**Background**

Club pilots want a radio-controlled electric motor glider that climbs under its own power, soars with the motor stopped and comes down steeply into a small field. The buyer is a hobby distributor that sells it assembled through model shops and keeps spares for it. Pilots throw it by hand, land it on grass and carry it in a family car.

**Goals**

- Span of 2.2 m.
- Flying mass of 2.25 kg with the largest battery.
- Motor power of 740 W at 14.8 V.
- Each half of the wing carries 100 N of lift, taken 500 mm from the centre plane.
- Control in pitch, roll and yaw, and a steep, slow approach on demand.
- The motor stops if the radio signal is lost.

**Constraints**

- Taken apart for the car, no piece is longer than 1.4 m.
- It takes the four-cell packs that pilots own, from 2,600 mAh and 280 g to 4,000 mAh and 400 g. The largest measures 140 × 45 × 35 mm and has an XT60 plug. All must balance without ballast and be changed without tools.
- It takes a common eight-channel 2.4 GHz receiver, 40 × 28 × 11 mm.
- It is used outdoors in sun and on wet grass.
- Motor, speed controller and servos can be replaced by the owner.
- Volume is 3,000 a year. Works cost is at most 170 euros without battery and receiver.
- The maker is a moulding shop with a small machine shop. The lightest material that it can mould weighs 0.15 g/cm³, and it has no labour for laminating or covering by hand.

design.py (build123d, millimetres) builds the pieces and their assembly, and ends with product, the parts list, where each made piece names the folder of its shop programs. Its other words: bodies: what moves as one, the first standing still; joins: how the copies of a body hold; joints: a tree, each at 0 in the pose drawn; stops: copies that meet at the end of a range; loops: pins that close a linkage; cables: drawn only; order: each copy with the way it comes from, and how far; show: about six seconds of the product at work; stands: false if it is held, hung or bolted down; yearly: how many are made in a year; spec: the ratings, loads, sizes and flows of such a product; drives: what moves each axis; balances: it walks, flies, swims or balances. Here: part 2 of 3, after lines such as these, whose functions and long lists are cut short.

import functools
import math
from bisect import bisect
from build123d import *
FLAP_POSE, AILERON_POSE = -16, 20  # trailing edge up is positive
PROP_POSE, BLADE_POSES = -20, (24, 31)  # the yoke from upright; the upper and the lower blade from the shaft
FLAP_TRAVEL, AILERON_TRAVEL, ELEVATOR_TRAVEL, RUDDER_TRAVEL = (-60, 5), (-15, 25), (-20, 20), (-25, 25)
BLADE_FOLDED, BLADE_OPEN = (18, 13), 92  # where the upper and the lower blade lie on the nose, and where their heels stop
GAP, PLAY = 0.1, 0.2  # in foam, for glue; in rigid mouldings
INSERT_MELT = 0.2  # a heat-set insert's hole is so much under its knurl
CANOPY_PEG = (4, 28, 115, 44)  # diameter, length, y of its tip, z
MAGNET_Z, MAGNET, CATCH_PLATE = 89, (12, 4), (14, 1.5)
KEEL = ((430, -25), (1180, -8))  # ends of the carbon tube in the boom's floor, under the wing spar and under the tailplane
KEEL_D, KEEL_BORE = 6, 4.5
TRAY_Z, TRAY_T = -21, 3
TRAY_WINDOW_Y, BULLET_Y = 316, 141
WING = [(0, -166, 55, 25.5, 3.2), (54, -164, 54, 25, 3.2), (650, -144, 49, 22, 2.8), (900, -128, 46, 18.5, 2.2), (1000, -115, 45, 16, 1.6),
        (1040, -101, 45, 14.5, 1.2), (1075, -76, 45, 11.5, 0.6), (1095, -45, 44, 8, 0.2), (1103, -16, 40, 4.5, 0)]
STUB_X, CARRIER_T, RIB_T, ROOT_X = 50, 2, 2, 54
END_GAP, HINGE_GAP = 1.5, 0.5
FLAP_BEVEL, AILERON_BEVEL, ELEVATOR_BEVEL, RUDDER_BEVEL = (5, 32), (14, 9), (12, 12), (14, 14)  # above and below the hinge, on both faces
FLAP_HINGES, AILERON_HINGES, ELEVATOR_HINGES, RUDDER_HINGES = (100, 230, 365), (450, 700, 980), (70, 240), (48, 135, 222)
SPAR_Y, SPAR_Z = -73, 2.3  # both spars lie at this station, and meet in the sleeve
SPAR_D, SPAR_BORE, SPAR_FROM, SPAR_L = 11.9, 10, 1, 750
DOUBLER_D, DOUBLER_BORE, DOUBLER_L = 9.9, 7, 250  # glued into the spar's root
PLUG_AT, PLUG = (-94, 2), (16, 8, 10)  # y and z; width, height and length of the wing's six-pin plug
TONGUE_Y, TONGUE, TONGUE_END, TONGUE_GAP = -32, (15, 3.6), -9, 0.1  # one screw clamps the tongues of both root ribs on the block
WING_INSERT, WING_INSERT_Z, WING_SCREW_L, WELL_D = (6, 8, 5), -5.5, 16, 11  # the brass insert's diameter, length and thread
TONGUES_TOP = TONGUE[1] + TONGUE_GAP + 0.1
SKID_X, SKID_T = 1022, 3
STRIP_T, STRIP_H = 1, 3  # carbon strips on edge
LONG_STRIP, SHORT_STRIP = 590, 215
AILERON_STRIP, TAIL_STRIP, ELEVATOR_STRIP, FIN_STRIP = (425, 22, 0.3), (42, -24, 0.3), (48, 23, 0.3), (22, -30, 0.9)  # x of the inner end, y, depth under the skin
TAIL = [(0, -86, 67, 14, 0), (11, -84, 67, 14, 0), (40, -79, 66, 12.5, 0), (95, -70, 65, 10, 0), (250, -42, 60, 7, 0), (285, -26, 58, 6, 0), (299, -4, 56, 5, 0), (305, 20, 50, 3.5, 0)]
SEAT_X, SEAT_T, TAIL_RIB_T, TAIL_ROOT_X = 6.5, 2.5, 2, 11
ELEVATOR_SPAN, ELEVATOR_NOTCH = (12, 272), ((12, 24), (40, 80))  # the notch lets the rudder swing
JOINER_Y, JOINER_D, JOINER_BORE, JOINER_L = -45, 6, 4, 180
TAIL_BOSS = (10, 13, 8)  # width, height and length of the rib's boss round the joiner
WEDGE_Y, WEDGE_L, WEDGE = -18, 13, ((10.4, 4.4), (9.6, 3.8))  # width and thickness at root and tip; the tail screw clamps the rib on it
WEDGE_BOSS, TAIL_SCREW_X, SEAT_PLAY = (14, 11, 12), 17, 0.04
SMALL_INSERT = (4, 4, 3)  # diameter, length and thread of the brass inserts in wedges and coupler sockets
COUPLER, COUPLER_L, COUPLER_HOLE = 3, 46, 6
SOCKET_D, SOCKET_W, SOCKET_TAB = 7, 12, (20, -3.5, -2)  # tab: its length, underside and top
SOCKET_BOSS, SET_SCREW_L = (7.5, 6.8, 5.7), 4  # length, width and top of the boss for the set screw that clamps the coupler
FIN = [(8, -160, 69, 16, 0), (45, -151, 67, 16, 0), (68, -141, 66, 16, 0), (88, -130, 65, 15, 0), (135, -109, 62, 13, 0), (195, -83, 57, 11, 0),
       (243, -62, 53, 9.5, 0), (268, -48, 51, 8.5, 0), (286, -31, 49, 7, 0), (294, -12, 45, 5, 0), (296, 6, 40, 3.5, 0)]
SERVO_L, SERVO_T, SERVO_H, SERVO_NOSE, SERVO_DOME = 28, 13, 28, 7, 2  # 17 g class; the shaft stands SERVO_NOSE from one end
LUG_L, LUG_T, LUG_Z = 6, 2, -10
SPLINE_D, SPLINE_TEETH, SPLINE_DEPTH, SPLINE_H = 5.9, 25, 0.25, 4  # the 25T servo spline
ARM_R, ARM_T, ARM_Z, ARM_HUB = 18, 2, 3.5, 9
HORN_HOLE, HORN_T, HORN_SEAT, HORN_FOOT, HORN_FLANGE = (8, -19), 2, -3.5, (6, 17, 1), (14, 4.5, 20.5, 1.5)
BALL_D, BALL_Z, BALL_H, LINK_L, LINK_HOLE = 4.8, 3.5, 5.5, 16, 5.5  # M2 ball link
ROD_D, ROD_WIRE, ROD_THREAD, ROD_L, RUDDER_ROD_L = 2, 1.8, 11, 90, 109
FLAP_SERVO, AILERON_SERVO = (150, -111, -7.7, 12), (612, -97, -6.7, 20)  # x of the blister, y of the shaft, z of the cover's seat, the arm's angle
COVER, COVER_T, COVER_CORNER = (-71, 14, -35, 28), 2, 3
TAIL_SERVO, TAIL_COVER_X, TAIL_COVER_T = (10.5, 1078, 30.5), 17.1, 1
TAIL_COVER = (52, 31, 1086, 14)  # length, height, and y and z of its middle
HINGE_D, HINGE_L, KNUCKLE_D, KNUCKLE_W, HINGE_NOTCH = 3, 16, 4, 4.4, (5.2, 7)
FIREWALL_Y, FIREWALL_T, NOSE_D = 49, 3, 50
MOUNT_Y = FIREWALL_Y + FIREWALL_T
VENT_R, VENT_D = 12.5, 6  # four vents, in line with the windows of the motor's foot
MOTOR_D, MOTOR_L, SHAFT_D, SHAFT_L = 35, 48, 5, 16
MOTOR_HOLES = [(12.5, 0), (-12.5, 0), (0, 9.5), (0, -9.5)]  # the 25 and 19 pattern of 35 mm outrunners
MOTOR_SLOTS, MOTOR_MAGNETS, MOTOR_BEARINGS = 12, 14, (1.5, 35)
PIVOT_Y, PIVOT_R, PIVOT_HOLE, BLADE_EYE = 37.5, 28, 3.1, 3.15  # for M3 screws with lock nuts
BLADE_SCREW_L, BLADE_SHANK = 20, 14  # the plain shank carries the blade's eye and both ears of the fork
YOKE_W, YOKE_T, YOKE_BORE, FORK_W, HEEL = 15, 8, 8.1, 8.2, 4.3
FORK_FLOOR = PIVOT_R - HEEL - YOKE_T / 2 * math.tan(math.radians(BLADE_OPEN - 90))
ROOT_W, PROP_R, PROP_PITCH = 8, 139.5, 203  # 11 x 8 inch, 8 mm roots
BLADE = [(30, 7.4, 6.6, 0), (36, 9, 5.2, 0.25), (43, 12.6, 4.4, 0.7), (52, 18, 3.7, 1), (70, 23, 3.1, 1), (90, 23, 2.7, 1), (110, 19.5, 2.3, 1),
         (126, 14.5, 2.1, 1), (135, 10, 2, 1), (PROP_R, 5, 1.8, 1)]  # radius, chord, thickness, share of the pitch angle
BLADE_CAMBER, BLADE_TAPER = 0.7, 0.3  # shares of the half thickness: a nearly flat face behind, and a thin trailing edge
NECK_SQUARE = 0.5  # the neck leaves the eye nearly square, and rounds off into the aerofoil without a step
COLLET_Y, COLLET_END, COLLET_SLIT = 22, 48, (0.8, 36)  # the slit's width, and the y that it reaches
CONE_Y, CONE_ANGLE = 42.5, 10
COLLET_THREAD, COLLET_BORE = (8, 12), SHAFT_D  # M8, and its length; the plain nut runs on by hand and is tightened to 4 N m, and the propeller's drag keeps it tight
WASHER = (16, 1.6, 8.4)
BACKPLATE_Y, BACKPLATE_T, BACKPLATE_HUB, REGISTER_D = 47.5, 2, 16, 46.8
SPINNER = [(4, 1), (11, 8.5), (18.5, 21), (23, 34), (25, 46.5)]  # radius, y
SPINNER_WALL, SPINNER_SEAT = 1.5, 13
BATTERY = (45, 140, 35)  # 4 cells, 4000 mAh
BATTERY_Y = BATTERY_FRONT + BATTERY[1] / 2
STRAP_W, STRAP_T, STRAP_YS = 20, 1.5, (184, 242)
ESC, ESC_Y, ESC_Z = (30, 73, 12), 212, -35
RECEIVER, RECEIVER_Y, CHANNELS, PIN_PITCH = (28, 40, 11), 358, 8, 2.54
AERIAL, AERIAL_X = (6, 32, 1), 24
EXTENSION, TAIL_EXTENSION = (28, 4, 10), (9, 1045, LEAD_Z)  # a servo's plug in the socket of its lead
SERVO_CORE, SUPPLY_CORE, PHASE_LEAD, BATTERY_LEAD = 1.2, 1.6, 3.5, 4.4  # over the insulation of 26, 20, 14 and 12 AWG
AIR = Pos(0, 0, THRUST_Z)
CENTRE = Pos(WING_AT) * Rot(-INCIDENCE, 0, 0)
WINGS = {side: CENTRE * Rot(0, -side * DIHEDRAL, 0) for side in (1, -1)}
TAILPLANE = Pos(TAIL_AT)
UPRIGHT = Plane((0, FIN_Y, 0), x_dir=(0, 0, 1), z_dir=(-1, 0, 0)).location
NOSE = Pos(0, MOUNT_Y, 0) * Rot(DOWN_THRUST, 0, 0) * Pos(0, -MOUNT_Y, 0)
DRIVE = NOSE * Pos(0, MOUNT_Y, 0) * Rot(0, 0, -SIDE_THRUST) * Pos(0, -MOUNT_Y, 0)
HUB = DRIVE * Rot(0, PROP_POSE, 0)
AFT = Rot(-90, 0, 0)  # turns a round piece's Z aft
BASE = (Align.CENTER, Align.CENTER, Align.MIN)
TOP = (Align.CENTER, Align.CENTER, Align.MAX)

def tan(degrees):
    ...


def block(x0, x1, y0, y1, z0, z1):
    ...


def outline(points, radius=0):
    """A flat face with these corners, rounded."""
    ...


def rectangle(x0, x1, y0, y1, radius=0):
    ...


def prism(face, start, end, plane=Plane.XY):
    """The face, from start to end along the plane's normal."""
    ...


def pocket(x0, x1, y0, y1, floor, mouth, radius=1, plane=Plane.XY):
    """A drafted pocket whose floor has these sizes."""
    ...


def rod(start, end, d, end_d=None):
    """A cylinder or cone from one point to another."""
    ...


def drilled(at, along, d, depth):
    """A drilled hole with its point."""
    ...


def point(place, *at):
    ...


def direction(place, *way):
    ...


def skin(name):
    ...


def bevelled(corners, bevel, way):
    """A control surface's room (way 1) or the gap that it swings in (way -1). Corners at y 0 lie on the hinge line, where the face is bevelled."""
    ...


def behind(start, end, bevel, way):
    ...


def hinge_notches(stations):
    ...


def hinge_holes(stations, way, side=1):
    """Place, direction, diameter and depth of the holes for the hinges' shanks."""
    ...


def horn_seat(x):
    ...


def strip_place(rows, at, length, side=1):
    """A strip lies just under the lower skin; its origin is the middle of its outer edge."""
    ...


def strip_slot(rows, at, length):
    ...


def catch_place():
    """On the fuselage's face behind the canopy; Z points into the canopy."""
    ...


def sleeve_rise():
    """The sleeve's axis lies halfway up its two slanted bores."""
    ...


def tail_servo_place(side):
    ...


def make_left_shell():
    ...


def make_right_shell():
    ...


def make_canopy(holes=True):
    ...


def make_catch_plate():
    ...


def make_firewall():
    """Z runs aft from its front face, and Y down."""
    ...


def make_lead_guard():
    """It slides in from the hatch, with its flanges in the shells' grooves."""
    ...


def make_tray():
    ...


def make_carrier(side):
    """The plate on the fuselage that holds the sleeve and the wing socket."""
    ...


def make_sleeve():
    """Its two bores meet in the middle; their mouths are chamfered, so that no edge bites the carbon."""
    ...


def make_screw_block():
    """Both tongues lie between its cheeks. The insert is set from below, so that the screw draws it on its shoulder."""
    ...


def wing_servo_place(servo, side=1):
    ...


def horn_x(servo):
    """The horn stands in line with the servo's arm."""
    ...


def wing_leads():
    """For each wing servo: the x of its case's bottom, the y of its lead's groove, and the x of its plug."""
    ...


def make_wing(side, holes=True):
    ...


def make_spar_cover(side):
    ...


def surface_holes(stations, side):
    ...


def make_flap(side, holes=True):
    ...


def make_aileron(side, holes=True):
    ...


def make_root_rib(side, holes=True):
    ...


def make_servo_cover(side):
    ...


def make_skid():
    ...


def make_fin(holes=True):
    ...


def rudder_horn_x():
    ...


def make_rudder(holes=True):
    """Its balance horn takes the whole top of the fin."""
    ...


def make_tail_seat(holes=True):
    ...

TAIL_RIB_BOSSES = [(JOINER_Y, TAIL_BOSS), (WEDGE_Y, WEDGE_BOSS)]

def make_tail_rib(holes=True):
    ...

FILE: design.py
def tailplane_holes(side):
    start = TAIL_ROOT_X + TAIL_BOSS[2]
    return hinge_holes(ELEVATOR_HINGES, -1, side) + [((side * start, JOINER_Y, 0), (side, 0, 0), JOINER_D + GAP, JOINER_L / 2 + 1 - start)]


def socket_notch():
    return block(0, ELEVATOR_SPAN[0] + SOCKET_W + 0.5, -SOCKET_D / 2 - 2.5, SOCKET_D / 2 + GAP, -20, 20)


def make_tailplane(side, holes=True):
    with BuildPart() as tailplane:
        add(skin("tail"))
        add(behind(0, ELEVATOR_SPAN[1] + END_GAP, ELEVATOR_BEVEL, -1), mode=Mode.SUBTRACT)
        add([*hinge_notches(ELEVATOR_HINGES), socket_notch()], mode=Mode.SUBTRACT)
        add([block(0, TAIL_ROOT_X + length, y - width / 2 - GAP, y + width / 2 + GAP, -20, 20) for y, (width, _, length) in TAIL_RIB_BOSSES], mode=Mode.SUBTRACT)
        add(strip_slot(TAIL, TAIL_STRIP, SHORT_STRIP), mode=Mode.SUBTRACT)
        if side < 0:
            mirror(about=Plane.YZ, mode=Mode.REPLACE)
        if holes:
            add([drilled(*hole) for hole in tailplane_holes(side)], mode=Mode.SUBTRACT)
    return tailplane.part


def elevator_horn_x():
    """Its ball faces the fin, in line with the servo's."""
    return TAIL_SERVO[0] + ARM_R + BALL_Z + HORN_T / 2


def make_elevator(side, holes=True):
    start, end = ELEVATOR_SPAN
    with BuildPart() as elevator:
        add(skin("tail"))
        add(bevelled([(start, 0), (end, 0), (end, ELEVATOR_NOTCH[1][1]), *ELEVATOR_NOTCH[::-1]], ELEVATOR_BEVEL, 1), mode=Mode.INTERSECT)
        add([*hinge_notches(ELEVATOR_HINGES), socket_notch()], mode=Mode.SUBTRACT)
        add(block(0, start + SOCKET_W + GAP, 0, SOCKET_TAB[0] + GAP, -20, SOCKET_TAB[2]), mode=Mode.SUBTRACT)
        add(strip_slot(TAIL, ELEVATOR_STRIP, SHORT_STRIP), mode=Mode.SUBTRACT)
        if side < 0:
            add([*horn_seat(elevator_horn_x()), block(start, elevator_horn_x(), -1, SOCKET_TAB[0] + GAP, -20, HORN_SEAT)], mode=Mode.SUBTRACT)
            mirror(about=Plane.YZ, mode=Mode.REPLACE)
        if holes:
            add([drilled(*hole) for hole in surface_holes(ELEVATOR_HINGES, side)], mode=Mode.SUBTRACT)
    return elevator.part


SOCKET_HOLES = [((0, 0, SOCKET_BOSS[2]), (0, 0, -1), SMALL_INSERT[0] - INSERT_MELT, SMALL_INSERT[1])]


def make_coupler_socket(holes=True):
    """The set screw presses the coupler flat on the floor of its hole."""
    (length, under, top), (boss_l, boss_w, boss_top), half = SOCKET_TAB, SOCKET_BOSS, (COUPLER + PLAY) / 2
    with BuildPart() as socket:
        with BuildSketch(Plane.YZ):
            Circle(SOCKET_D / 2)
            add(rectangle(0, length, under, top))
        extrude(amount=SOCKET_W / 2, both=True, taper=0.6)
        with BuildSketch(Plane.YZ):
            add(rectangle(-boss_w / 2, boss_w / 2, -1, boss_top, 0.8))
        extrude(amount=boss_l / 2, both=True, taper=0.6)
        add(block(-SOCKET_W, SOCKET_W, -half, half, -COUPLER / 2, COUPLER / 2 + PLAY), mode=Mode.SUBTRACT)
        if holes:
            add([drilled(*hole) for hole in SOCKET_HOLES], mode=Mode.SUBTRACT)
    return socket.part


def make_coupler():
    with BuildPart() as coupler:
        Box(COUPLER_L, COUPLER, COUPLER)
    return coupler.part


def make_tail_cover():
    with BuildPart() as cover:
        with BuildSketch():
            RectangleRounded(*TAIL_COVER[:2], COVER_CORNER)
        extrude(amount=TAIL_COVER_T)
    return cover.part


# ================================================================ linkages
def spline_outline(grow=0.0):
    return outline([Vector(SPLINE_D / 2 - SPLINE_DEPTH * (k % 2) + grow, 0).rotate(Axis.Z, 180 * k / SPLINE_TEETH) for k in range(2 * SPLINE_TEETH)])


def make_servo_arm():
    """Its socket has the servo's 25T spline."""
    with BuildPart() as arm:
        with BuildSketch(Plane.XY.offset(ARM_Z)):
            Circle(ARM_HUB / 2)
            Polygon((0, -3.6), (ARM_R, -2.8), (ARM_R, 2.8), (0, 3.6), align=None)
            with Locations((ARM_R, 0)):
                Circle(2.8)
        extrude(amount=ARM_T)
        with Locations((0, 0, ARM_Z)):
            Cylinder(ARM_HUB / 2, ARM_Z - 1, align=TOP)
        add(prism(spline_outline(0.02), 0, SPLINE_H), mode=Mode.SUBTRACT)
        with Locations((0, 0, ARM_Z + ARM_T), (ARM_R - 5, 0, ARM_Z + ARM_T), (ARM_R, 0, ARM_Z + ARM_T)):
            Hole(1.05)
    return arm.part


def make_horn():
    """In the frame of its control surface: the foot is glued into a slot, the flange on its seat."""
    (y, z), (front, rear, top), (w, flange_front, flange_rear, t) = HORN_HOLE, HORN_FOOT, HORN_FLANGE
    with BuildPart() as horn:
        with BuildSketch(Plane.YZ):
            Polygon((front, top), (front, HORN_SEAT - t), (y - 3, z), (y + 2.8, z - 1), (rear, HORN_SEAT - t), (rear, top), align=None)
            with Locations(HORN_HOLE):
                Circle(3)
                Circle(1.05, mode=Mode.SUBTRACT)
        extrude(amount=HORN_T / 2, both=True)
        add(block(-w / 2, w / 2, flange_front, flange_rear, HORN_SEAT - t, HORN_SEAT))
    return horn.part


def make_pushrod(length):
    with BuildPart() as pushrod:
        Cylinder(ROD_WIRE / 2, length)
        with Locations((0, 0, (length - ROD_THREAD) / 2), (0, 0, (ROD_THREAD - length) / 2)):
            Cylinder(ROD_D / 2, ROD_THREAD)
    return pushrod.part


# ================================================================ propeller
def make_yoke():
    """Y along the shaft, Z along the open blades."""
    with BuildPart() as yoke:
        with BuildSketch(Plane.YZ):
            SlotCenterToCenter(2 * PIVOT_R, YOKE_T, rotation=90)
        extrude(amount=YOKE_W / 2, both=True)
        with Locations([(0, 0, way * (FORK_FLOOR + 10)) for way in (1, -1)]):
            Box(FORK_W, 2 * YOKE_T, 20, mode=Mode.SUBTRACT)
        with Locations(Plane.XZ):
            Cylinder(YOKE_BORE / 2, 2 * YOKE_T, mode=Mode.SUBTRACT)
        with Locations([Plane.YZ * Pos(0, way * PIVOT_R) for way in (1, -1)]):
            Cylinder(PIVOT_HOLE / 2, 2 * YOKE_W, mode=Mode.SUBTRACT)
    return yoke.part


def blade_stations():
    """Height above the pivot, half the width, slope of the chord, half the thickness, and how far it has become an aerofoil."""
    for radius, chord, thick, share in BLADE:
        angle = share * math.atan(PROP_PITCH / (2 * math.pi * radius))
        yield radius - PIVOT_R, chord / 2 * math.cos(angle), math.tan(angle), thick / 2 / math.cos(angle), share


def blade_section(z, half, slope, thick, share):
    turns = [(math.cos(math.radians(90 + 30 * k)), math.sin(math.radians(90 + 30 * k))) for k in range(12)]
    turns = [[math.copysign(abs(v) ** (1 - NECK_SQUARE * (1 - share)), v) for v in turn] for turn in turns]
    return Wire([Edge.make_spline([Vector(half * c, half * c * slope + thick * s * (1 - BLADE_CAMBER * share * s) * (1 - BLADE_TAPER * share * c), z) for c, s in turns],
                                  periodic=True, parameters=list(range(13)))])


def make_blade():
    """X along the pivot, Z along the blade. The heel meets the floor of the yoke's fork when the blade stands open. Blades are paired by weight, within 0.05 g."""
    r, sections = YOKE_T / 2, [blade_section(*station) for station in blade_stations()]
    with BuildPart() as blade:
        with BuildSketch(Plane.YZ):
            Circle(r)
            Polygon((-r, -HEEL), (0, -HEEL), (2, -3.2), (0, 0), (-r, 0), align=None)
        extrude(amount=ROOT_W / 2, both=True)
        add(Solid.make_loft(sections))
        with Locations(Plane.YZ):
            Cylinder(BLADE_EYE / 2, ROOT_W, mode=Mode.SUBTRACT)
    return blade.part


YOKE_FRONT, YOKE_REAR = PIVOT_Y - YOKE_T / 2, PIVOT_Y + YOKE_T / 2
BORE_Y = MOUNT_Y - SHAFT_L - 1
THROAT_Y = CONE_Y + 0.5  # the backplate's taper ends here, so that the collet can be drawn in


def cone_r(y):
    return COLLET_THREAD[0] / 2 + (y - CONE_Y) * tan(CONE_ANGLE)


def make_collet():
    """Z is y. The nut draws its slit cone into the backplate, and so shuts it on the 5 mm shaft."""
    with BuildPart() as collet:
        with BuildSketch(Plane.XZ):
            r, bore = COLLET_THREAD[0] / 2, COLLET_BORE / 2
            Polygon((1.5, COLLET_Y), (r - 0.8, COLLET_Y), (r, COLLET_Y + 0.8), (r, CONE_Y), (cone_r(COLLET_END), COLLET_END),
                    (bore + 0.3, COLLET_END), (bore, COLLET_END - 0.3), (bore, BORE_Y), (1.5, BORE_Y - (bore - 1.5) / tan(59)), align=None)
        revolve(axis=Axis.Z)
        with Locations((0, 0, COLLET_SLIT[1])):
            Box(20, COLLET_SLIT[0], 20, align=BASE, mode=Mode.SUBTRACT)
    return collet.part


def make_backplate():
    """Z is y. Its hub is the collet's ring; the spinner's skirt sits on its register."""
    face, skirt = BACKPLATE_Y - BACKPLATE_T, SPINNER[-1][1]
    with BuildPart() as plate:
        with BuildSketch(Plane.XZ):
            Polygon((cone_r(THROAT_Y), THROAT_Y), (cone_r(THROAT_Y), YOKE_REAR), (BACKPLATE_HUB / 2, YOKE_REAR), (BACKPLATE_HUB / 2, face), (REGISTER_D / 2, face), (REGISTER_D / 2, skirt),
                    (NOSE_D / 2, skirt), (NOSE_D / 2, BACKPLATE_Y), (cone_r(BACKPLATE_Y), BACKPLATE_Y), align=None)
        revolve(axis=Axis.Z)
    return plate.part


def spinner_skin():
    """The cone, with the well for its screw's head."""
    with BuildPart() as cone:
        with BuildSketch(Plane.XZ):
            with BuildLine():
                Spline(SPINNER)
                Polyline(SPINNER[-1], (0, SPINNER[-1][1]), (0, SPINNER_SEAT), (2.9, SPINNER_SEAT), (3.1, 0), (3.3, 0), SPINNER[0])
            make_face()
        revolve(axis=Axis.Z)
    return cone.part


def spinner_hollows():
    """The room inside, round the screw's post, and the two ways for the yoke."""
    base_r, base_y = SPINNER[-1]
    inside = [(r - SPINNER_WALL * lean, y) for (r, y), lean in zip(SPINNER[1:], (1.25, 1.1, 1.03, 1))]
    with BuildPart() as room:
        with BuildSketch(Plane.XZ):
            with BuildLine():
                Spline(inside)
                Polyline(inside[0], (6.6, 5.5), (4.7, 5.5), (4.5, SPINNER_SEAT + 1), (3.6, SPINNER_SEAT + 2), (3.4, COLLET_Y), (1.8, COLLET_Y), (1.7, SPINNER_SEAT),
                         (0, SPINNER_SEAT), (0, base_y), inside[-1])
            make_face()
        revolve(axis=Axis.Z)
    half = YOKE_W / 2 + 0.3
    return [room.part, pocket(-half, half, -base_r - 5, base_r + 5, YOKE_FRONT - 1.5, base_y + 1)]


def make_spinner():
    """Z is y. A screw in its tip holds it to the collet."""
    with BuildPart() as spinner:
        add(spinner_skin())
        add(spinner_hollows(), mode=Mode.SUBTRACT)
    return spinner.part


# ================================================================ bought units
def make_motor_stator():
    """Z runs aft from the mounting face: foot with four windows, bearing tube and twelve laminated teeth."""
    with BuildPart() as stator:
        with BuildSketch(Plane.XZ):
            front, rear = MOTOR_BEARINGS
            Polygon((5.5, 0), (16, 0), (MOTOR_D / 2, 1.5), (MOTOR_D / 2, 4), (14.5, 7), (7, 9), (7, rear + 5), (5.5, rear + 5), (5.5, rear), (4.5, rear), (4.5, front + 5), (5.5, front + 5), align=None)
        revolve(axis=Axis.Z)
        with PolarLocations(VENT_R, 4, 45):
            Cylinder(VENT_D / 2, 10, align=BASE, mode=Mode.SUBTRACT)
        with BuildSketch(Plane.XY.offset(15)):
            Circle(14)
            Circle(13, mode=Mode.SUBTRACT)
            with PolarLocations(13.5, MOTOR_SLOTS, 15):
                Rectangle(3, 1.6, mode=Mode.SUBTRACT)
            with PolarLocations(10, MOTOR_SLOTS):
                Rectangle(6.6, 2)
        extrude(amount=24)
        with Locations(MOTOR_HOLES):
            Cylinder(1.5, 6.5, align=BASE, mode=Mode.SUBTRACT)
    return stator.part


def make_motor_winding():
    with BuildPart() as winding:
        with BuildSketch(Plane.YZ.offset(8.2)):
            with Locations((0, 27)):
                RectangleRounded(4.2, 29, 2)
                Rectangle(2, 24, mode=Mode.SUBTRACT)
        coil = extrude(amount=4.4, mode=Mode.PRIVATE)
        with PolarLocations(0, MOTOR_SLOTS):
            add(coil)
        with Locations((0, 0, 11.5)):
            Cylinder(12, 1.5, align=BASE)
            Cylinder(9, 1.5, align=BASE, mode=Mode.SUBTRACT)
    return winding.part


def make_motor_rotor():
    """Bell with fourteen magnets and cooling holes, shaft and circlip."""
    r = MOTOR_D / 2
    with BuildPart() as rotor:
        with BuildSketch(Plane.XZ):
            Polygon((0, -SHAFT_L), (2.1, -SHAFT_L), (SHAFT_D / 2, 0.4 - SHAFT_L), (SHAFT_D / 2, 0.8), (3.4, 0.8), (3.4, 1.45), (SHAFT_D / 2, 1.45), (SHAFT_D / 2, 40.05), (3.4, 40.05), (5, 44),
                    (r - 1.2, 43), (r - 1.2, 12.5), (r, 12.5), (r, 44), (r - 4, 46.5), (5, 46.5), (5, MOTOR_L), (0, MOTOR_L), align=None)
        revolve(axis=Axis.Z)
        with BuildSketch(Plane.XY.offset(15)):
            with PolarLocations(15.4, MOTOR_MAGNETS):
                Rectangle(2.2, 5)
        extrude(amount=24)
        with Locations((0, 0, 42)):
            with PolarLocations(10, 6):
                Cylinder(2.8, 6, align=BASE, mode=Mode.SUBTRACT)
    return rotor.part


def make_servo_case():
    """Z along the shaft from the top of the case, which reaches along -X."""
    middle = SERVO_NOSE - SERVO_L / 2
    with BuildPart() as case:
        with BuildSketch(Plane.XY.offset(-SERVO_H)):
            with Locations((middle, 0)):
                RectangleRounded(SERVO_L, SERVO_T, 1)
        extrude(amount=SERVO_H - SERVO_DOME)
        with BuildSketch(Plane.XY.offset(LUG_Z)):
            with Locations((middle, 0)):
                RectangleRounded(SERVO_L + 2 * LUG_L, SERVO_T - 1, 1)
                with GridLocations(SERVO_L + LUG_L, 0, 2, 1):
                    Circle(1.1, mode=Mode.SUBTRACT)
        extrude(amount=LUG_T)
        with BuildSketch(Plane.XY.offset(-SERVO_DOME)):
            Circle(6)
            with Locations((-7.5, 0)):
                Circle(3.5)
        extrude(amount=SERVO_DOME)
        Cylinder(SPLINE_D / 2 + 0.03, 9, align=TOP, mode=Mode.SUBTRACT)
        with Locations((0, 0, -3)):
            Cylinder(5.3, 3.1, align=TOP, mode=Mode.SUBTRACT)
    return case.part


def make_servo_output():
    """The last gear with its splined shaft."""
    with BuildPart() as output:
        with Locations((0, 0, 0.5)):
            Cylinder(SPLINE_D / 2, 9.4, align=TOP)
        with Locations((0, 0, -3.05)):
            Cylinder(5, 3, align=TOP)
        add(prism(spline_outline(), 0.5, SPLINE_H))
        with Locations((0, 0, SPLINE_H)):
            Hole(1, 6)
    return output.part


def make_link_ball():
    with BuildPart() as ball:
        with Locations((0, 0, BALL_Z)):
            Sphere(BALL_D / 2)
        split(bisect_by=Plane.XY.offset(BALL_H), keep=Keep.BOTTOM)
        Cone(2, 1.5, 2, align=BASE)
        Cylinder(1.03, BALL_H, align=BASE, mode=Mode.SUBTRACT)
    return ball.part


def make_link_socket():
    """X runs from the ball to the pushrod."""
    with BuildPart() as socket:
        Cylinder(3.5, 2.6)
        add(rod((2, 0, 0), (LINK_HOLE, 0, 0), 2.5, 4.2))
        add(rod((LINK_HOLE, 0, 0), (LINK_L, 0, 0), 4.2))
        Sphere(BALL_D / 2 + 0.04, mode=Mode.SUBTRACT)
        add(rod((LINK_HOLE, 0, 0), (LINK_L, 0, 0), ROD_D), mode=Mode.SUBTRACT)
    return socket.part


def hinge_shank(way):
    """A barbed shank along Y."""
    r = HINGE_D / 2 - 0.03
    barbs = [corner for y in (7, 10, 13) for corner in ((r, way * y), (r - 0.35, way * (y + 1.5)), (r, way * (y + 1.5)))]
    return Solid.revolve(outline([(0, way * 2.4), (r, way * 2.4), *barbs, (0.6, way * HINGE_L), (0, way * HINGE_L)]), 360, Axis.Y)


def make_hinge_fork():
    with BuildPart() as fork:
        with BuildSketch(Plane.YZ):
            Circle(KNUCKLE_D / 2)
            add(rectangle(-HINGE_NOTCH[1] / 2, 0, -1.7, 1.7))
        extrude(amount=KNUCKLE_W / 2, both=True)
        Box(1.9, 4.6, 6, mode=Mode.SUBTRACT)
        add(rod((-1, 0, 0), (1, 0, 0), 1.2))
        add(hinge_shank(-1))
    return fork.part


def make_hinge_eye():
    with BuildPart() as eye:
        with BuildSketch(Plane.YZ):
            Circle(KNUCKLE_D / 2)
            add(rectangle(0, 3, -1.1, 1.1))
            Circle(0.63, mode=Mode.SUBTRACT)
        extrude(amount=0.9, both=True)
        add(hinge_shank(1))
    return eye.part


def make_tube(d, bore, length):
    """A carbon tube or rod along X, from x 0."""
    with BuildPart() as tube:
        with BuildSketch(Plane.YZ):
            Circle(d / 2)
        extrude(amount=length)
        chamfer(tube.edges().filter_by(GeomType.CIRCLE), 0.4)
        if bore:
            add(rod((0, 0, 0), (length, 0, 0), bore), mode=Mode.SUBTRACT)
    return tube.part


def make_strip(length):
    with BuildPart() as strip:
        Box(length, STRIP_T, STRIP_H, align=BASE)
    return strip.part


def make_wing_plug(pins):
    """Six poles; its face is z 0 and its body lies below."""
    with BuildPart() as plug:
        Box(*PLUG, align=TOP)
        with GridLocations(4, 3, 3, 2):
            if pins:
                Cylinder(0.75, 5, align=BASE)
            else:
                Cylinder(0.78, 6, align=TOP, mode=Mode.SUBTRACT)
    return plug.part


def make_battery():
    w, l, h = BATTERY
    with BuildPart() as battery:
        Box(w, l, h, align=BASE)
        fillet(battery.edges(), 2)
    return battery.part


def make_strap():
    """It runs round the battery and under the tray."""
    w, _, h = BATTERY
    with BuildPart() as strap:
        with BuildSketch(Plane.XZ):
            add(rectangle(-w / 2 - STRAP_T, w / 2 + STRAP_T, -TRAY_T - STRAP_T, h + STRAP_T, 2))
            add(rectangle(-w / 2, w / 2, -TRAY_T, h, 0.5), mode=Mode.SUBTRACT)
        extrude(amount=STRAP_W / 2, both=True)
    return strap.part


def make_controller_board():
    """Board with its transistors below, and the regulator's choke and two capacitors at the battery's end."""
    w, l, h = ESC
    with BuildPart() as board:
        with Locations((0, -7, 2)):
            Box(w, l - 14, 1.6, align=BASE)
        with Locations((0, -11, 0)):
            with GridLocations(8, 10, 3, 4):
                Box(5, 6, 2, align=BASE)
        with Locations((0, 14, 3.6)):
            Box(7, 7, 4, align=BASE)
        for x in (-8.5, 8.5):
            add(rod((x, l / 2 - 16, 4.5), (x, l / 2, 4.5), 8))
    return board.part


def make_heat_sink():
    w, l, h = ESC
    with BuildPart() as sink:
        with Locations((0, -12, 3.6)):
            Box(w - 2, 40, 2, align=BASE)
            with GridLocations(3.8, 0, 7, 1):
                Box(1.2, 40, h - 3.6, align=BASE)
    return sink.part


def channel_place(k):
    """On the receiver's pin header."""
    return Pos((k - (CHANNELS - 1) / 2) * (PIN_PITCH + 0.3), -RECEIVER[1] / 2 + 6, 5)


def make_receiver():
    w, l, h = RECEIVER
    with BuildPart() as receiver:
        Box(w, l, h, align=BASE)
        fillet(receiver.edges().filter_by(Axis.Z), 2)
        add(block(-w / 2 + 2, w / 2 - 2, -l / 2 + 1.8, -l / 2 + 10.2, 5, h), mode=Mode.SUBTRACT)
        with Locations([channel_place(k) for k in range(CHANNELS)]):
            with GridLocations(0, PIN_PITCH, 1, 3):
                Box(0.64, 0.64, 5.5, align=BASE)
    return receiver.part


def make_aerial():
    with BuildPart() as aerial:
        with BuildSketch():
            RectangleRounded(*AERIAL[:2], 1.5)
        extrude(amount=AERIAL[2])
    return aerial.part


def make_servo_plug():
    """Three poles at 2.54, keyed by its bevels."""
    with BuildPart() as plug:
        Box(2.6, 7.8, 14, align=BASE)
        chamfer(plug.edges().filter_by(Axis.Z).group_by(Axis.X)[0], 0.6)
        with GridLocations(0, PIN_PITCH, 1, 3):
            Box(0.61, 0.61, 6, align=BASE, mode=Mode.SUBTRACT)
    return plug.part


def make_extension():
    """A servo's keyed plug in its socket, along X."""
    length, thick, wide = EXTENSION
    with BuildPart() as pair:
        Box(length, 2.6, 7.8)
        add(block(-length / 2, 6, -thick / 2, thick / 2, -wide / 2, wide / 2))
    return pair.part


def make_power_plug(male):
    """XT60; the two halves meet at z 0."""
    keyed = [(-7.8, -4), (5.2, -4), (7.8, -1.6), (7.8, 1.6), (5.2, 4), (-7.8, 4)]
    with BuildPart() as plug:
        add(prism(outline(keyed), 0, 16 if male else -8))
        add(prism(outline([(x * 0.88, y * 0.78) for x, y in keyed]), 0, 7), mode=Mode.SUBTRACT if male else Mode.ADD)
        with GridLocations(7.2, 0, 2, 1):
            Cylinder(1.75 if male else 1.73, 7, align=BASE, mode=Mode.ADD if male else Mode.SUBTRACT)
    return plug.part


def make_bullet():
    """A 3.5 mm plug in its socket and sleeve."""
    with BuildPart() as bullet:
        Cylinder(2.5, 22)
        chamfer(bullet.edges().filter_by(GeomType.CIRCLE), 0.7)
    return bullet.part


def make_screw(d, length, head_d, head_h, countersunk=False):
    with BuildPart() as screw:
        Cylinder(d / 2, length, align=TOP)
        if countersunk:
            Cone(d / 2, head_d / 2, head_h, align=TOP)
        else:
            Cylinder(head_d / 2, head_h, align=BASE)
            fillet(screw.edges().sort_by(Axis.Z)[-1], head_h / 4)
        with BuildSketch(Plane.XY.offset(0 if countersunk else head_h)):
            RegularPolygon(0.4 * d, 6, major_radius=False)
        extrude(amount=-0.55 * head_h, mode=Mode.SUBTRACT)
    return screw.part


def make_insert(d, length, thread_d):
    with BuildPart() as insert:
        Cylinder(d / 2, length, align=TOP)
        Cylinder(thread_d / 2, length, align=TOP, mode=Mode.SUBTRACT)
    return insert.part


def make_set_screw(d, length):
    with BuildPart() as screw:
        Cylinder(d / 2, length, align=TOP)
        chamfer(screw.edges().sort_by(Axis.Z)[0], 0.12 * d)
        with BuildSketch():
            RegularPolygon(d / 4, 6, major_radius=False)
        extrude(amount=-0.4 * d, mode=Mode.SUBTRACT)
    return screw.part


def make_nut(d, across, height, insert=0):
    with BuildPart() as nut:
        with BuildSketch():
            RegularPolygon(across / 2, 6, major_radius=False)
        extrude(amount=height)
        if insert:
            with Locations((0, 0, height)):
                Cone(0.47 * across, 0.4 * across, insert, align=BASE)
        Cylinder(d / 2, height + insert, align=BASE, mode=Mode.SUBTRACT)
    return nut.part


def make_round(d, height, bore=0):
    """A magnet, washer or ball bearing."""
    with BuildPart() as part:
        Cylinder(d / 2, height, align=BASE)
        chamfer(part.edges().filter_by(GeomType.CIRCLE), 0.2)
        if bore:
            Cylinder(bore / 2, height, align=BASE, mode=Mode.SUBTRACT)
    return part.part


# ================================================================ places
def hand(side):
    return "Left" if side > 0 else "Right"

def linkage(name, frame, pose, travel, hinges, servo, arm_way, horn_at, ball_side, head_on_horn=False):
    """The places of one control surface, its servo and its linkage. Where the horn's ball faces the fin, its screw goes in from the horn's side, where a driver reaches it."""
    frame, servo = AIR * frame, AIR * servo
    surface = frame * Rot(pose, 0, 0)
    arm = Plane(servo.position, x_dir=arm_way, z_dir=direction(servo, 0, 0, 1)).location
    horn = surface * Pos(horn_at, 0, 0)
    balls = [arm * Pos(ARM_R, 0, ARM_Z + ARM_T), horn * Pos(ball_side * HORN_T / 2, *HORN_HOLE) * Rot(0, 90 * ball_side, 0)]
    screws = [balls[0], balls[1] * Pos(0, 0, BALL_H - HORN_T) * Rot(0, 180, 0) if head_on_horn else balls[1]]
    ends = [point(ball, 0, 0, BALL_Z) for ball in balls]
    along = (ends[1] - ends[0]).normalized()
    sockets = [Plane(end, x_dir=along * way, z_dir=along.cross(direction(ball, 0, 0, 1)).cross(along)).location for end, ball, way in zip(ends, balls, (1, -1))]
    return dict(name=name, frame=frame, surface=surface, range=[limit - pose for limit in travel], hinges=hinges, servo=servo, arm=arm, horn=horn,
                balls=balls, screws=screws, ends=ends, sockets=sockets, rod=Plane((ends[0] + ends[1]) / 2, z_dir=along).location)


def wing_linkage(kind, side, pose, travel, hinges, servo):
    return linkage(f"{hand(side).lower()} {kind}", WINGS[side], pose, travel, [side * x for x in hinges], WINGS[side] * wing_servo_place(servo, side),
                   direction(WINGS[side] * Rot(servo[3], 0, 0), 0, 0, -1), side * horn_x(servo), side)


LINKS = [*(wing_linkage("flap", side, FLAP_POSE, FLAP_TRAVEL, FLAP_HINGES, FLAP_SERVO) for side in (1, -1)),
         *(wing_linkage("aileron", side, AILERON_POSE, AILERON_TRAVEL, AILERON_HINGES, AILERON_SERVO) for side in (1, -1)),
         linkage("elevator", TAILPLANE, 0, ELEVATOR_TRAVEL, [side * x for side in (1, -1) for x in ELEVATOR_HINGES], tail_servo_place(-1), (-1, 0, 0), -elevator_horn_x(), 1, head_on_horn=True),
         linkage("rudder", UPRIGHT, 0, RUDDER_TRAVEL, RUDDER_HINGES, tail_servo_place(1), (1, 0, 0), rudder_horn_x(), -1)]  # its ball hangs under the horn, clear of the lowered elevator
LEFT, RIGHT, TAILS, FINS = AIR * WINGS[1], AIR * WINGS[-1], AIR * TAILPLANE, AIR * UPRIGHT
SIDES = [(1, LEFT), (-1, RIGHT)]
OTHER_SIDE = Rot(0, 180, 0)
MOTOR = AIR * DRIVE * Pos(0, MOUNT_Y, 0) * AFT
SHAFT = AIR * HUB * AFT
PIVOTS = [AIR * HUB * turn * Pos(0, PIVOT_Y, PIVOT_R) for turn in (Rot(), OTHER_SIDE)]
PIVOT_SCREWS = [pivot * Rot(0, 90, 0) for pivot in PIVOTS]
SPARS = [wing * Pos(side * SPAR_FROM, SPAR_Y, SPAR_Z) * Rot(0, 90 - side * 90, 0) for side, wing in SIDES]
SCREW_BLOCK = AIR * CENTRE * Pos(0, TONGUE_Y, 0)
TAIL_SCREWS = [TAILS * Pos(side * TAIL_SCREW_X, WEDGE_Y, 0) for side in (1, -1)]
SOCKETS = [TAILS * Pos(side * (ELEVATOR_SPAN[0] + SOCKET_W / 2), 0, 0) for side in (1, -1)]
KEEL_WAY = Vector(0, *KEEL[1]) - Vector(0, *KEEL[0])
DECK = AIR * Pos(0, 0, TRAY_Z + TRAY_T)
CONTROLLER = AIR * Pos(0, ESC_Y, ESC_Z)
RADIO = DECK * Pos(0, RECEIVER_Y, 0)
POWER_PLUG = AIR * Pos(0, 215, 27) * AFT
BULLETS = [AIR * Pos(x, BULLET_Y, -24.5) * Rot(90, 0, 0) for x in (-6, 0, 6)]
WING_PLUGS = [wing * Plane((side * (ROOT_X - RIB_T), *PLUG_AT), x_dir=(0, 1, 0), z_dir=(-side, 0, 0)).location for side, wing in SIDES]
EXTENSIONS = [*(wing * Pos(side * x, y, 0) * Rot(0, 90 - side * 90, 0) for _, y, x in wing_leads() for side, wing in SIDES),
              *(AIR * Pos(side * TAIL_EXTENSION[0], *TAIL_EXTENSION[1:]) * Rot(0, 0, 90) for side in (-1, 1))]

if __name__ == "__main__":
    case, output, arm, horn, ball, socket = make_servo_case(), make_servo_output(), make_servo_arm(), make_horn(), make_link_ball(), make_link_socket()
    fork, eye, blade, pushrod = make_hinge_fork(), make_hinge_eye(), make_blade(), make_pushrod(ROD_L)
    spar, doubler = make_tube(SPAR_D, SPAR_BORE, SPAR_L), make_tube(DOUBLER_D, DOUBLER_BORE, DOUBLER_L)
    skid, long_strip, short_strip = make_skid(), make_strip(LONG_STRIP), make_strip(SHORT_STRIP)
    covers = {side: make_servo_cover(side) for side in (1, -1)}
    seat, tail_rib, coupler_socket, tail_cover = make_tail_seat(), make_tail_rib(), make_coupler_socket(), make_tail_cover()
    link_screw, link_nut, arm_screw, motor_screw, tail_screw = make_screw(2, 10, 3.8, 2), make_nut(2, 4, 1.6), make_screw(2, 6, 3.8, 2), make_screw(3, 8, 6.72, 1.86, True), make_screw(3, 8, 5.7, 1.65)
    blade_screw, blade_nut, insert, set_screw = make_screw(3, BLADE_SCREW_L, 5.5, 3), make_nut(3, 5.5, 2.4, 1.6), make_insert(*SMALL_INSERT), make_set_screw(3, SET_SCREW_L)
    bearing, strap, bullet, servo_plug = make_round(11, 5, SHAFT_D + 0.02), make_strap(), make_bullet(), make_servo_plug()
    wing_plug, wing_socket, aerial, extension = make_wing_plug(True), make_wing_plug(False), make_aerial(), make_extension()
    assembly = Compound(children=[
        AIR * make_left_shell(),  # Left shell-1
        AIR * make_right_shell(),  # Right shell-1
        AIR * make_canopy(),  # Canopy-1
        AIR * Pos(0, *CANOPY_PEG[2:]) * Rot(0, 0, 90) * make_tube(CANOPY_PEG[0], 0, CANOPY_PEG[1]),  # Canopy peg-1
        AIR * catch_place() * make_catch_plate(),  # Catch plate-1
        AIR * catch_place() * Pos(0, 0, -MAGNET[1]) * make_round(*MAGNET),  # Magnet-1
        AIR * NOSE * Pos(0, FIREWALL_Y, 0) * AFT * make_firewall(),  # Firewall-1
        AIR * NOSE * make_lead_guard(),  # Lead guard-1
        AIR * Pos(0, 0, TRAY_Z) * make_tray(),  # Tray-1
        AIR * Plane((0, *KEEL[0]), x_dir=KEEL_WAY, z_dir=(1, 0, 0)).location * make_tube(KEEL_D, KEEL_BORE, KEEL_WAY.length),  # Keel tube-1
        LEFT * make_carrier(1),  # Left carrier-1
        RIGHT * make_carrier(-1),  # Right carrier-1
        AIR * CENTRE * Pos(0, SPAR_Y, SPAR_Z + sleeve_rise()) * make_sleeve(),  # Sleeve-1
        SCREW_BLOCK * make_screw_block(),  # Screw block-1
        SCREW_BLOCK * Pos(0, 0, WING_INSERT_Z) * make_insert(*WING_INSERT),  # Wing nut-1
        SCREW_BLOCK * Pos(0, 0, TONGUES_TOP) * make_screw(5, WING_SCREW_L, 9.5, 2.75),  # Wing screw-1
        LEFT * make_wing(1),  # Left wing-1
        RIGHT * make_wing(-1),  # Right wing-1
        *[place * spar for place in SPARS],  # Spar
        *[place * doubler for place in SPARS],  # Spar doubler
        LEFT * make_spar_cover(1),  # Left spar cover-1
        RIGHT * make_spar_cover(-1),  # Right spar cover-1
        LEFT * make_root_rib(1),  # Left root rib-1
        RIGHT * make_root_rib(-1),  # Right root rib-1
        *[LEFT * Pos(x, y, z) * covers[1] for x, y, z, _ in (FLAP_SERVO, AILERON_SERVO)],  # Left servo cover
        *[RIGHT * Pos(-x, y, z) * covers[-1] for x, y, z, _ in (FLAP_SERVO, AILERON_SERVO)],  # Right servo cover
        *[wing * Pos(side * SKID_X, 0, 0) * skid for side, wing in SIDES],  # Skid
        LINKS[0]["surface"] * make_flap(1),  # Left flap-1
        LINKS[1]["surface"] * make_flap(-1),  # Right flap-1
        LINKS[2]["surface"] * make_aileron(1),  # Left aileron-1
        LINKS[3]["surface"] * make_aileron(-1),  # Right aileron-1
        *[link["surface"] * strip_place(WING, AILERON_STRIP, LONG_STRIP, side) * long_strip for link, side in zip(LINKS[2:], (1, -1))],  # Aileron strip
        FINS * make_fin(),  # Fin-1
        FINS * make_rudder(),  # Rudder-1
        FINS * strip_place(FIN, FIN_STRIP, SHORT_STRIP) * short_strip,  # Fin strip-1
        *[TAILS * turn * seat for turn in (Rot(), OTHER_SIDE)],  # Tail seat
        *[TAILS * turn * tail_rib for turn in (Rot(), OTHER_SIDE)],  # Tail rib
        TAILS * Pos(-JOINER_L / 2, JOINER_Y, 0) * make_tube(JOINER_D, JOINER_BORE, JOINER_L),  # Tail joiner-1
        *[place * Pos(0, 0, SMALL_INSERT[1] / 2) * insert for place in TAIL_SCREWS],  # Tail insert
        *[place * Pos(0, 0, WEDGE_BOSS[1] / 2 - 0.03) * tail_screw for place in TAIL_SCREWS],  # Tail screw
        TAILS * make_tailplane(1),  # Left tailplane-1
        TAILS * make_tailplane(-1),  # Right tailplane-1
        TAILS * make_elevator(1),  # Left elevator-1
        TAILS * make_elevator(-1),  # Right elevator-1
        *[TAILS * strip_place(TAIL, at, SHORT_STRIP, side) * short_strip for at in (TAIL_STRIP, ELEVATOR_STRIP) for side in (1, -1)],  # Tail strip
        *[place * coupler_socket for place in SOCKETS],  # Coupler socket
        *[place * Pos(0, 0, SOCKET_BOSS[2]) * insert for place in SOCKETS],  # Coupler insert
        *[place * Pos(0, 0, COUPLER / 2 + SET_SCREW_L) * set_screw for place in SOCKETS],  # Coupler screw
        TAILS * make_coupler(),  # Coupler-1
        *[AIR * Plane((side * TAIL_COVER_X, *TAIL_COVER[2:]), x_dir=(0, 1, 0), z_dir=(side, 0, 0)).location * tail_cover for side in (-1, 1)],  # Tail servo cover
        *[link["frame"] * Pos(x, 0, 0) * fork for link in LINKS for x in link["hinges"]],  # Hinge fork
        *[link["surface"] * Pos(x, 0, 0) * eye for link in LINKS for x in link["hinges"]],  # Hinge eye
        *[link["servo"] * case for link in LINKS],  # Servo
        *[link["arm"] * output for link in LINKS],  # Servo output
        *[link["arm"] * arm for link in LINKS],  # Servo arm
        *[link["arm"] * Pos(0, 0, ARM_Z + ARM_T) * arm_screw for link in LINKS],  # Arm screw
        *[link["horn"] * horn for link in LINKS],  # Horn
        *[link["rod"] * pushrod for link in LINKS[:5]],  # Pushrod
        LINKS[5]["rod"] * make_pushrod(RUDDER_ROD_L),  # Rudder pushrod-1
        *[place * ball for link in LINKS for place in link["balls"]],  # Link ball
        *[place * socket for link in LINKS for place in link["sockets"]],  # Link socket
        *[place * Pos(0, 0, BALL_H) * link_screw for link in LINKS for place in link["screws"]],  # Link screw
        *[place * Pos(0, 0, -HORN_T - 1.6) * link_nut for link in LINKS for place in link["screws"]],  # Link nut
        MOTOR * make_motor_stator(),  # Motor stator-1
        MOTOR * make_motor_winding(),  # Motor winding-1
        *[MOTOR * Pos(0, 0, z) * bearing for z in MOTOR_BEARINGS],  # Motor bearing
        MOTOR * make_motor_rotor(),  # Motor rotor-1
        *[MOTOR * Pos(x, y, 0.04 - FIREWALL_T) * OTHER_SIDE * motor_screw for x, y in MOTOR_HOLES],  # Motor screw
        SHAFT * make_collet(),  # Collet-1
        SHAFT * make_backplate(),  # Backplate-1
        AIR * HUB * Pos(0, PIVOT_Y, 0) * make_yoke(),  # Yoke-1
        SHAFT * Pos(0, 0, YOKE_FRONT) * OTHER_SIDE * make_round(*WASHER),  # Propeller washer-1
        SHAFT * Pos(0, 0, YOKE_FRONT - WASHER[1]) * OTHER_SIDE * make_nut(8, 13, 6.8),  # Propeller nut-1
        SHAFT * make_spinner(),  # Spinner-1
        SHAFT * Pos(0, 0, SPINNER_SEAT) * OTHER_SIDE * make_screw(3, 16, 5.5, 3),  # Spinner screw-1
        *[place * Pos(0, 0, YOKE_W / 2) * blade_screw for place in PIVOT_SCREWS],  # Blade screw
        *[place * Pos(0, 0, -YOKE_W / 2) * OTHER_SIDE * blade_nut for place in PIVOT_SCREWS],  # Blade nut
        *[pivot * Rot(pose - 90, 0, 0) * blade for pivot, pose in zip(PIVOTS, BLADE_POSES)],  # Blade
        CONTROLLER * make_controller_board(),  # Controller board-1
        CONTROLLER * make_heat_sink(),  # Controller heat sink-1
        *[place * bullet for place in BULLETS],  # Bullet connector
        DECK * Pos(0, BATTERY_Y, 0) * make_battery(),  # Battery-1
        *[DECK * Pos(0, y, 0) * strap for y in STRAP_YS],  # Strap
        POWER_PLUG * make_power_plug(True),  # Controller plug-1
        POWER_PLUG * make_power_plug(False),  # Battery plug-1
        RADIO * make_receiver(),  # Receiver-1
        *[RADIO * Pos(side * AERIAL_X, 0, 0) * aerial for side in (1, -1)],  # Aerial
        *[RADIO * channel_place(k) * servo_plug for k in range(1, CHANNELS - 1)],  # Servo plug
        *[RADIO * channel_place(k) * servo_plug for k in (0, CHANNELS - 1)],  # Supply plug
        *[place * extension for place in EXTENSIONS],  # Servo connector
        *[place * wing_plug for place in WING_PLUGS],  # Wing plug
        *[place * OTHER_SIDE * wing_socket for place in WING_PLUGS],  # Wing socket
    ])


# ================================================================ product
WHITE, BLACK, ORANGE = "white plastic", "black plastic", "#f0640f paint"
MOTOR_NAME = "brushless outrunner motor C3548-750, 14.8 V 740 W"
SERVO_NAME = "digital metal-gear servo 17 g, 5.5 V, 0.34 N m, 0.12 s per 60 deg, 25T spline"
ESC_NAME = "brushless speed controller 60 A with brake, low-voltage and thermal cut-off, and switching regulator 5.5 V 8 A on two leads"


def made(name, material, finish, **more):
    return {name: {"folder": name.lower().replace(" ", "_"), "material": material, "finish": finish, **more}}


def bought(name, sold_as, material, finish, grams, **more):
    return {name: {"bought": sold_as, "material": material, "finish": finish, "grams": grams, **more}}


def thread(male, d, pitch, start, end):
    return {"male": male, "d": d, "pitch": pitch, "from": list(start), "to": list(end)}


def rod_threads(length):
    return [thread(True, ROD_D, 0.4, (0, 0, way * length / 2), (0, 0, way * (length / 2 - ROD_THREAD))) for way in (1, -1)]


def xyz(vector):
    return [round(v, 4) for v in vector]


def put(copies, way=None, travel=0, place=Location()):
    step = {"put": [copies] if isinstance(copies, str) else list(copies)}
    return {**step, "from": xyz(direction(place, *way)), "travel": travel} if way else step


def group(name, *steps):
    return {"group": name, "steps": list(steps)}


def headings(points):
    legs = [Vector(), *((b - a).normalized() for a, b in zip(points, points[1:])), Vector()]
    return [(a + b).normalized() for a, b in zip(legs, legs[1:])]


def cable(d, finish, *points):
    """A lead through these points of the airframe."""
    return {"d": d, "finish": finish, "through": [["airframe", xyz(p), xyz(way)] for p, way in zip(points, headings(points))]}


def servo_lead(across, *points, core=SERVO_CORE):
    """Ground, supply and pulse, side by side."""
    across, steps = Vector(across), []
    for way in headings(points):
        across = (across - way * across.dot(way)).normalized()
        steps.append(across * core)
    return [cable(core, colour, *(p + step * k for p, step in zip(points, steps))) for k, colour in enumerate(("#5a3218 rubber", "red rubber", "#f08a1c rubber"), -1)]


def air(*points):
    return [point(AIR, *p) for p in points]


PIECES = {}
for pair in ("shell", "wing", "spar cover", "flap", "aileron", "tailplane", "elevator"):
    PIECES |= made(f"Left {pair}", "foam", WHITE) | made(f"Right {pair}", "foam", WHITE)
for pair, material in (("carrier", "PA6-GF30"), ("root rib", "PA6-GF30"), ("servo cover", "ASA")):
    PIECES |= made(f"Left {pair}", material, WHITE) | made(f"Right {pair}", material, WHITE)
for nylon in ("Tail seat", "Tail rib", "Coupler socket", "Horn", "Skid", "Lead guard"):
    PIECES |= made(nylon, "PA6", WHITE)
PIECES |= (
    made("Canopy", "foam", "#2b2e36 paint") | made("Fin", "foam", ORANGE) | made("Rudder", "foam", ORANGE)
    | made("Firewall", "PA6-GF30", WHITE) | made("Servo arm", "PA6-GF30", WHITE) | made("Screw block", "PA6", WHITE) | made("Tail servo cover", "ABS", WHITE)
    | made("Tray", "plywood", "plywood") | made("Catch plate", "steel DC01", "zinc steel") | made("Coupler", "stainless steel 304", "stainless steel")
    | made("Sleeve", "aluminium 7075-T6", "aluminium")
    | made("Pushrod", "stainless steel 304", "stainless steel", threads=rod_threads(ROD_L))
    | made("Rudder pushrod", "stainless steel 304", "stainless steel", threads=rod_threads(RUDDER_ROD_L))
    | made("Blade", "PA6-GF30", BLACK) | made("Spinner", "ASA", WHITE) | made("Yoke", "aluminium 6061-T6", "aluminium") | made("Backplate", "aluminium 6061-T6", "aluminium")
    | made("Collet", "aluminium 7075-T6", "aluminium", threads=[thread(True, COLLET_THREAD[0], 1.25, (0, 0, COLLET_Y), (0, 0, COLLET_Y + COLLET_THREAD[1])), thread(False, 3, 0.5, (0, 0, COLLET_Y), (0, 0, BORE_Y - 1))])
    | bought("Spar", "carbon fibre joiner tube 12 x 10 x 750, ground to 11.9", "carbon fibre", BLACK, 37.5)
    | bought("Spar doubler", "carbon fibre tube 10 x 7 x 250, ground to 9.9", "carbon fibre", BLACK, 15)
    | bought("Keel tube", "carbon fibre tube 6 x 4.5 x 750", "carbon fibre", BLACK, 14.3)
    | bought("Tail joiner", "carbon fibre tube 6 x 4 x 180", "carbon fibre", BLACK, 4.4)
    | bought("Canopy peg", "carbon fibre rod 4 x 28", "carbon fibre", BLACK, 0.5)
    | bought("Aileron strip", "carbon fibre strip 3 x 1 x 590", "carbon fibre", BLACK, 2.7)
    | bought("Tail strip", "carbon fibre strip 3 x 1 x 215", "carbon fibre", BLACK, 1)
    | bought("Fin strip", "carbon fibre strip 3 x 1 x 215", "carbon fibre", ORANGE, 1)
    | bought("Hinge fork", "pinned nylon hinge point 3 x 32", "PA6", WHITE, 0.2) | bought("Hinge eye", "pinned nylon hinge point 3 x 32", "PA6", WHITE, 0.1)
    | bought("Link ball", "ball link M2 with 4.8 ball", "brass", "brass", 0.4)
    | bought("Link socket", "ball link M2 with 4.8 ball", "PA6", BLACK, 0.2, threads=[thread(False, ROD_D, 0.4, (LINK_L, 0, 0), (LINK_HOLE, 0, 0))])
    | bought("Servo", SERVO_NAME, "ABS", BLACK, 15)
    | bought("Servo output", SERVO_NAME, "brass", "brass", 2, threads=[thread(False, 2, 0.4, (0, 0, SPLINE_H), (0, 0, SPLINE_H - 6))])
    | bought("Motor stator", MOTOR_NAME, "aluminium", "black anodised aluminium", 62, threads=[thread(False, 3, 0.5, (x, y, 0), (x, y, 6.5)) for x, y in MOTOR_HOLES])
    | bought("Motor winding", MOTOR_NAME, "copper", "copper", 30) | bought("Motor bearing", MOTOR_NAME, "steel", "steel", 2) | bought("Motor rotor", MOTOR_NAME, "steel", "steel", 69)
    | bought("Controller board", ESC_NAME, "FR4", "dark green plastic", 52) | bought("Controller heat sink", ESC_NAME, "aluminium", "aluminium", 11)
    | bought("Bullet connector", "bullet connector 3.5 mm 60 A, sleeved pair", "brass", BLACK, 2)
    | bought("Battery", "lithium-polymer pack 4S 14.8 V 4000 mAh 30C", "PVC", "#2f4f9f plastic", 400)
    | bought("Strap", "hook-and-loop strap 20 x 200", "fabric", "black fabric", 2)
    | bought("Controller plug", "XT60 plug 60 A", "PA6", "yellow plastic", 3.5) | bought("Battery plug", "XT60 socket 60 A", "PA6", "yellow plastic", 3.5)
    | bought("Receiver", "radio receiver 2.4 GHz, 8 channels, 5.5 V", "ABS", "dark grey plastic", 10)
    | bought("Aerial", "printed dipole antenna 2.4 GHz on its coaxial lead", "FR4", BLACK, 0.4)
    | bought("Servo plug", "servo plug, 3 poles at 2.54, 3 A", "PA6", BLACK, 0.4)
    | bought("Supply plug", "heavy-duty servo plug, 3 gold-plated poles at 2.54, for 20 AWG, 5 A", "PA6", BLACK, 0.5)
    | bought("Servo connector", "servo plug in its socket, 3 poles at 2.54, 3 A", "PA6", BLACK, 1)
    | bought("Wing plug", "six-pole wing plug 10 A", "PA6", "green plastic", 2) | bought("Wing socket", "six-pole wing socket 10 A", "PA6", "green plastic", 2)
    | bought("Wing screw", "nylon button-head screw M5 x 16", "PA6", WHITE, 0.7, threads=[thread(True, 5, 0.8, (0, 0, 0), (0, 0, -WING_SCREW_L))])
    | bought("Blade screw", "shanked socket screw M3 x 20 for propeller blades, 14 plain, class 12.9", "steel", "blackened steel", 1.6,
             threads=[thread(True, 3, 0.5, (0, 0, -BLADE_SHANK), (0, 0, -BLADE_SCREW_L))])
    | {name: {"bought": size} for name, size in {
        "Wing nut": "INSERT M5x8", "Tail insert": "INSERT M3x4", "Tail screw": "ISO7380 M3x8", "Coupler insert": "INSERT M3x4", "Coupler screw": "ISO4026 M3x4",
        "Magnet": "MAGNET 12x4", "Arm screw": "ISO4762 M2x6", "Link screw": "ISO4762 M2x10", "Link nut": "ISO4032 M2",
        "Motor screw": "ISO10642 M3x8", "Propeller nut": "ISO4032 M8", "Propeller washer": "ISO7089 M8", "Spinner screw": "ISO4762 M3x16",
        "Blade nut": "ISO10511 M3"}.items()})

MOTOR_PARTS = ["Motor stator-1", "Motor winding-1", "Motor bearing-1", "Motor bearing-2", "Motor rotor-1"]
RECEIVER_PLUGS = [*(f"Servo plug-{k}" for k in range(1, 7)), "Supply plug-1", "Supply plug-2"]
BODIES = {"airframe": ["Right shell-1", "Left shell-1"],
          "propeller": ["Motor rotor-1", "Collet-1", "Backplate-1", "Yoke-1", "Propeller washer-1", "Propeller nut-1", "Spinner-1", "Spinner screw-1",
                        "Blade screw-1", "Blade screw-2", "Blade nut-1", "Blade nut-2"],
          "upper blade": ["Blade-1"], "lower blade": ["Blade-2"]}
JOINTS = [{"name": "propeller", "type": "hinge", "on": "airframe", "moves": "propeller", "at": xyz(MOTOR.position), "axis": xyz(direction(MOTOR, 0, 0, -1))}]
# The motor gives 0.0127 N m an ampere: 50 A steady, 60 A for ten seconds; 11,100 rpm without load.
DRIVES = [{"joint": "propeller", "by": ["Motor stator-1", "Motor rotor-1"], "rated": 0.63, "peak": 0.76, "speed": 66600}]
JOINS = [[piece, "Right shell-1", "glue"] for piece in ("Left shell-1", "Firewall-1", "Tray-1", "Keel tube-1", "Screw block-1", "Magnet-1", "Fin-1")]
JOINS += [["Fin-1", "Left shell-1", "glue"], ["Firewall-1", "Left shell-1", "glue"], ["Tray-1", "Left shell-1", "glue"], ["Fin strip-1", "Fin-1", "glue"],
          ["Canopy peg-1", "Canopy-1", "glue"], ["Catch plate-1", "Canopy-1", "glue"], ["Catch plate-1", "Magnet-1", "magnet"], ["Keel tube-1", "Left shell-1", "glue"],
          ["Tail joiner-1", "Tail rib-2", "glue"], ["Wing nut-1", "Screw block-1", "press"],
          ["Collet-1", "Motor rotor-1", "clamp"]]  # the nut shuts the slit through the taper, not by a screw across it
# these lie on pads of tape, and peel off again
JOINS += [["Controller board-1", "Right shell-1", "glue"], *([piece, "Tray-1", "glue"] for piece in ("Receiver-1", "Aerial-1", "Aerial-2"))]
JOINS += [["Lead guard-1", "Right shell-1", "glue"]]  # a dab of hot-melt, which peels off for a change of motor
# the straps close by hook and loop
JOINS += [[f"Strap-{k}", piece, "tie"] for k in (1, 2) for piece in ("Battery-1", "Tray-1")]
# plugs hold by their sprung contacts, and pull out by hand
JOINS += [["Battery plug-1", "Controller plug-1", "press"], *([plug, "Receiver-1", "press"] for plug in RECEIVER_PLUGS)]
# The propeller's nut and the screws of motor, spinner, coupler, servo arms and ball links go in with thread lock, and the links' nylon grips the pushrods' threads; neither is drawn
STOPS, LOOPS = [], []
for n, (body, pivot, pose, folded) in enumerate(zip(("upper blade", "lower blade"), PIVOTS, BLADE_POSES, BLADE_FOLDED), 1):
    # spin throws a blade out and the airflow folds it; how far depends on where the propeller stops
    JOINTS.append({"name": body, "type": "hinge", "on": "propeller", "moves": body, "at": xyz(pivot.position), "axis": xyz(direction(pivot, 1, 0, 0)),
                   "range": [folded - pose, BLADE_OPEN - pose], "holds_by": "load"})
    STOPS.append({"joint": body, "at": BLADE_OPEN - pose, "between": [f"Blade-{n}", "Yoke-1"]})

# the copy that carries each servo, and what moves with each control surface
SERVO_BEDS = ["Left wing-1", "Right wing-1", "Left wing-1", "Right wing-1", "Right shell-1", "Left shell-1"]
SERVO_COVERS = ["Left servo cover-1", "Right servo cover-1", "Left servo cover-2", "Right servo cover-2", "Tail servo cover-1", "Tail servo cover-2"]
SURFACES = [["Left flap-1"], ["Right flap-1"], ["Left aileron-1", "Aileron strip-1"], ["Right aileron-1", "Aileron strip-2"],
            ["Right elevator-1", "Left elevator-1", "Tail strip-3", "Tail strip-4", "Coupler-1", *(f"Coupler {part}-{n}" for part in ("socket", "insert", "screw") for n in (1, 2))], ["Rudder-1"]]
PUSHRODS = [*(f"Pushrod-{n}" for n in range(1, 6)), "Rudder pushrod-1"]
HINGES = {}  # a control surface's copy: the numbers of its hinges
for n, link in enumerate(LINKS, 1):
    name, ends = link["name"], (2 * n - 1, 2 * n)
    first = sum(len(other["hinges"]) for other in LINKS[:n - 1]) + 1
    for k, x in enumerate(link["hinges"], first):
        fixed, moving = {"elevator": (f"{hand(x)} tailplane-1", f"{hand(x)} elevator-1"), "rudder": ("Fin-1", "Rudder-1")}.get(name, (SERVO_BEDS[n - 1], SURFACES[n - 1][0]))
        HINGES.setdefault(moving, []).append(k)
        JOINS += [[f"Hinge fork-{k}", fixed, "glue"], [f"Hinge eye-{k}", moving, "glue"]]
    studs = [[f"{part}-{k}" for part in ("Link ball", "Link screw", "Link nut")] for k in ends]
    BODIES[name] = [*SURFACES[n - 1], f"Horn-{n}", *studs[1], *(f"Hinge eye-{first + k}" for k in range(len(link["hinges"])))]
    BODIES[f"{name} arm"] = [f"Servo output-{n}", f"Servo arm-{n}", f"Arm screw-{n}", *studs[0]]
    BODIES[f"{name} rod"] = [PUSHRODS[n - 1], *(f"Link socket-{k}" for k in ends)]
    shaft = xyz(direction(link["servo"], 0, 0, 1))
    JOINTS += [{"name": name, "type": "hinge", "on": "airframe", "moves": name, "at": xyz(point(link["frame"], link["hinges"][0], 0, 0)), "axis": xyz(direction(link["frame"], 1, 0, 0)), "range": link["range"]},
               {"name": f"{name} servo", "type": "hinge", "on": "airframe", "moves": f"{name} arm", "at": xyz(link["servo"].position), "axis": shaft},
               {"name": f"{name} link", "type": "ball", "on": f"{name} arm", "moves": f"{name} rod", "at": xyz(link["ends"][0]), "axis": shaft}]
    LOOPS.append({"between": [f"{name} rod", name], "type": "ball", "at": xyz(link["ends"][1]), "axis": xyz(direction(link["frame"], 1, 0, 0))})
    # the servo stalls at 0.34 N m, and drives the surface through arm
    DRIVES.append({"joint": name, "by": [f"Servo-{n}", f"Servo output-{n}"], "rated": 0.2, "peak": 0.29, "speed": 370})
    JOINS.append([f"Horn-{n}", SURFACES[n - 1][0], "glue"])
    JOINS += [[piece, SERVO_BEDS[n - 1], "glue"] for piece in (f"Servo-{n}", SERVO_COVERS[n - 1])]  # hot-melt and tape, which peel off for a change of servo
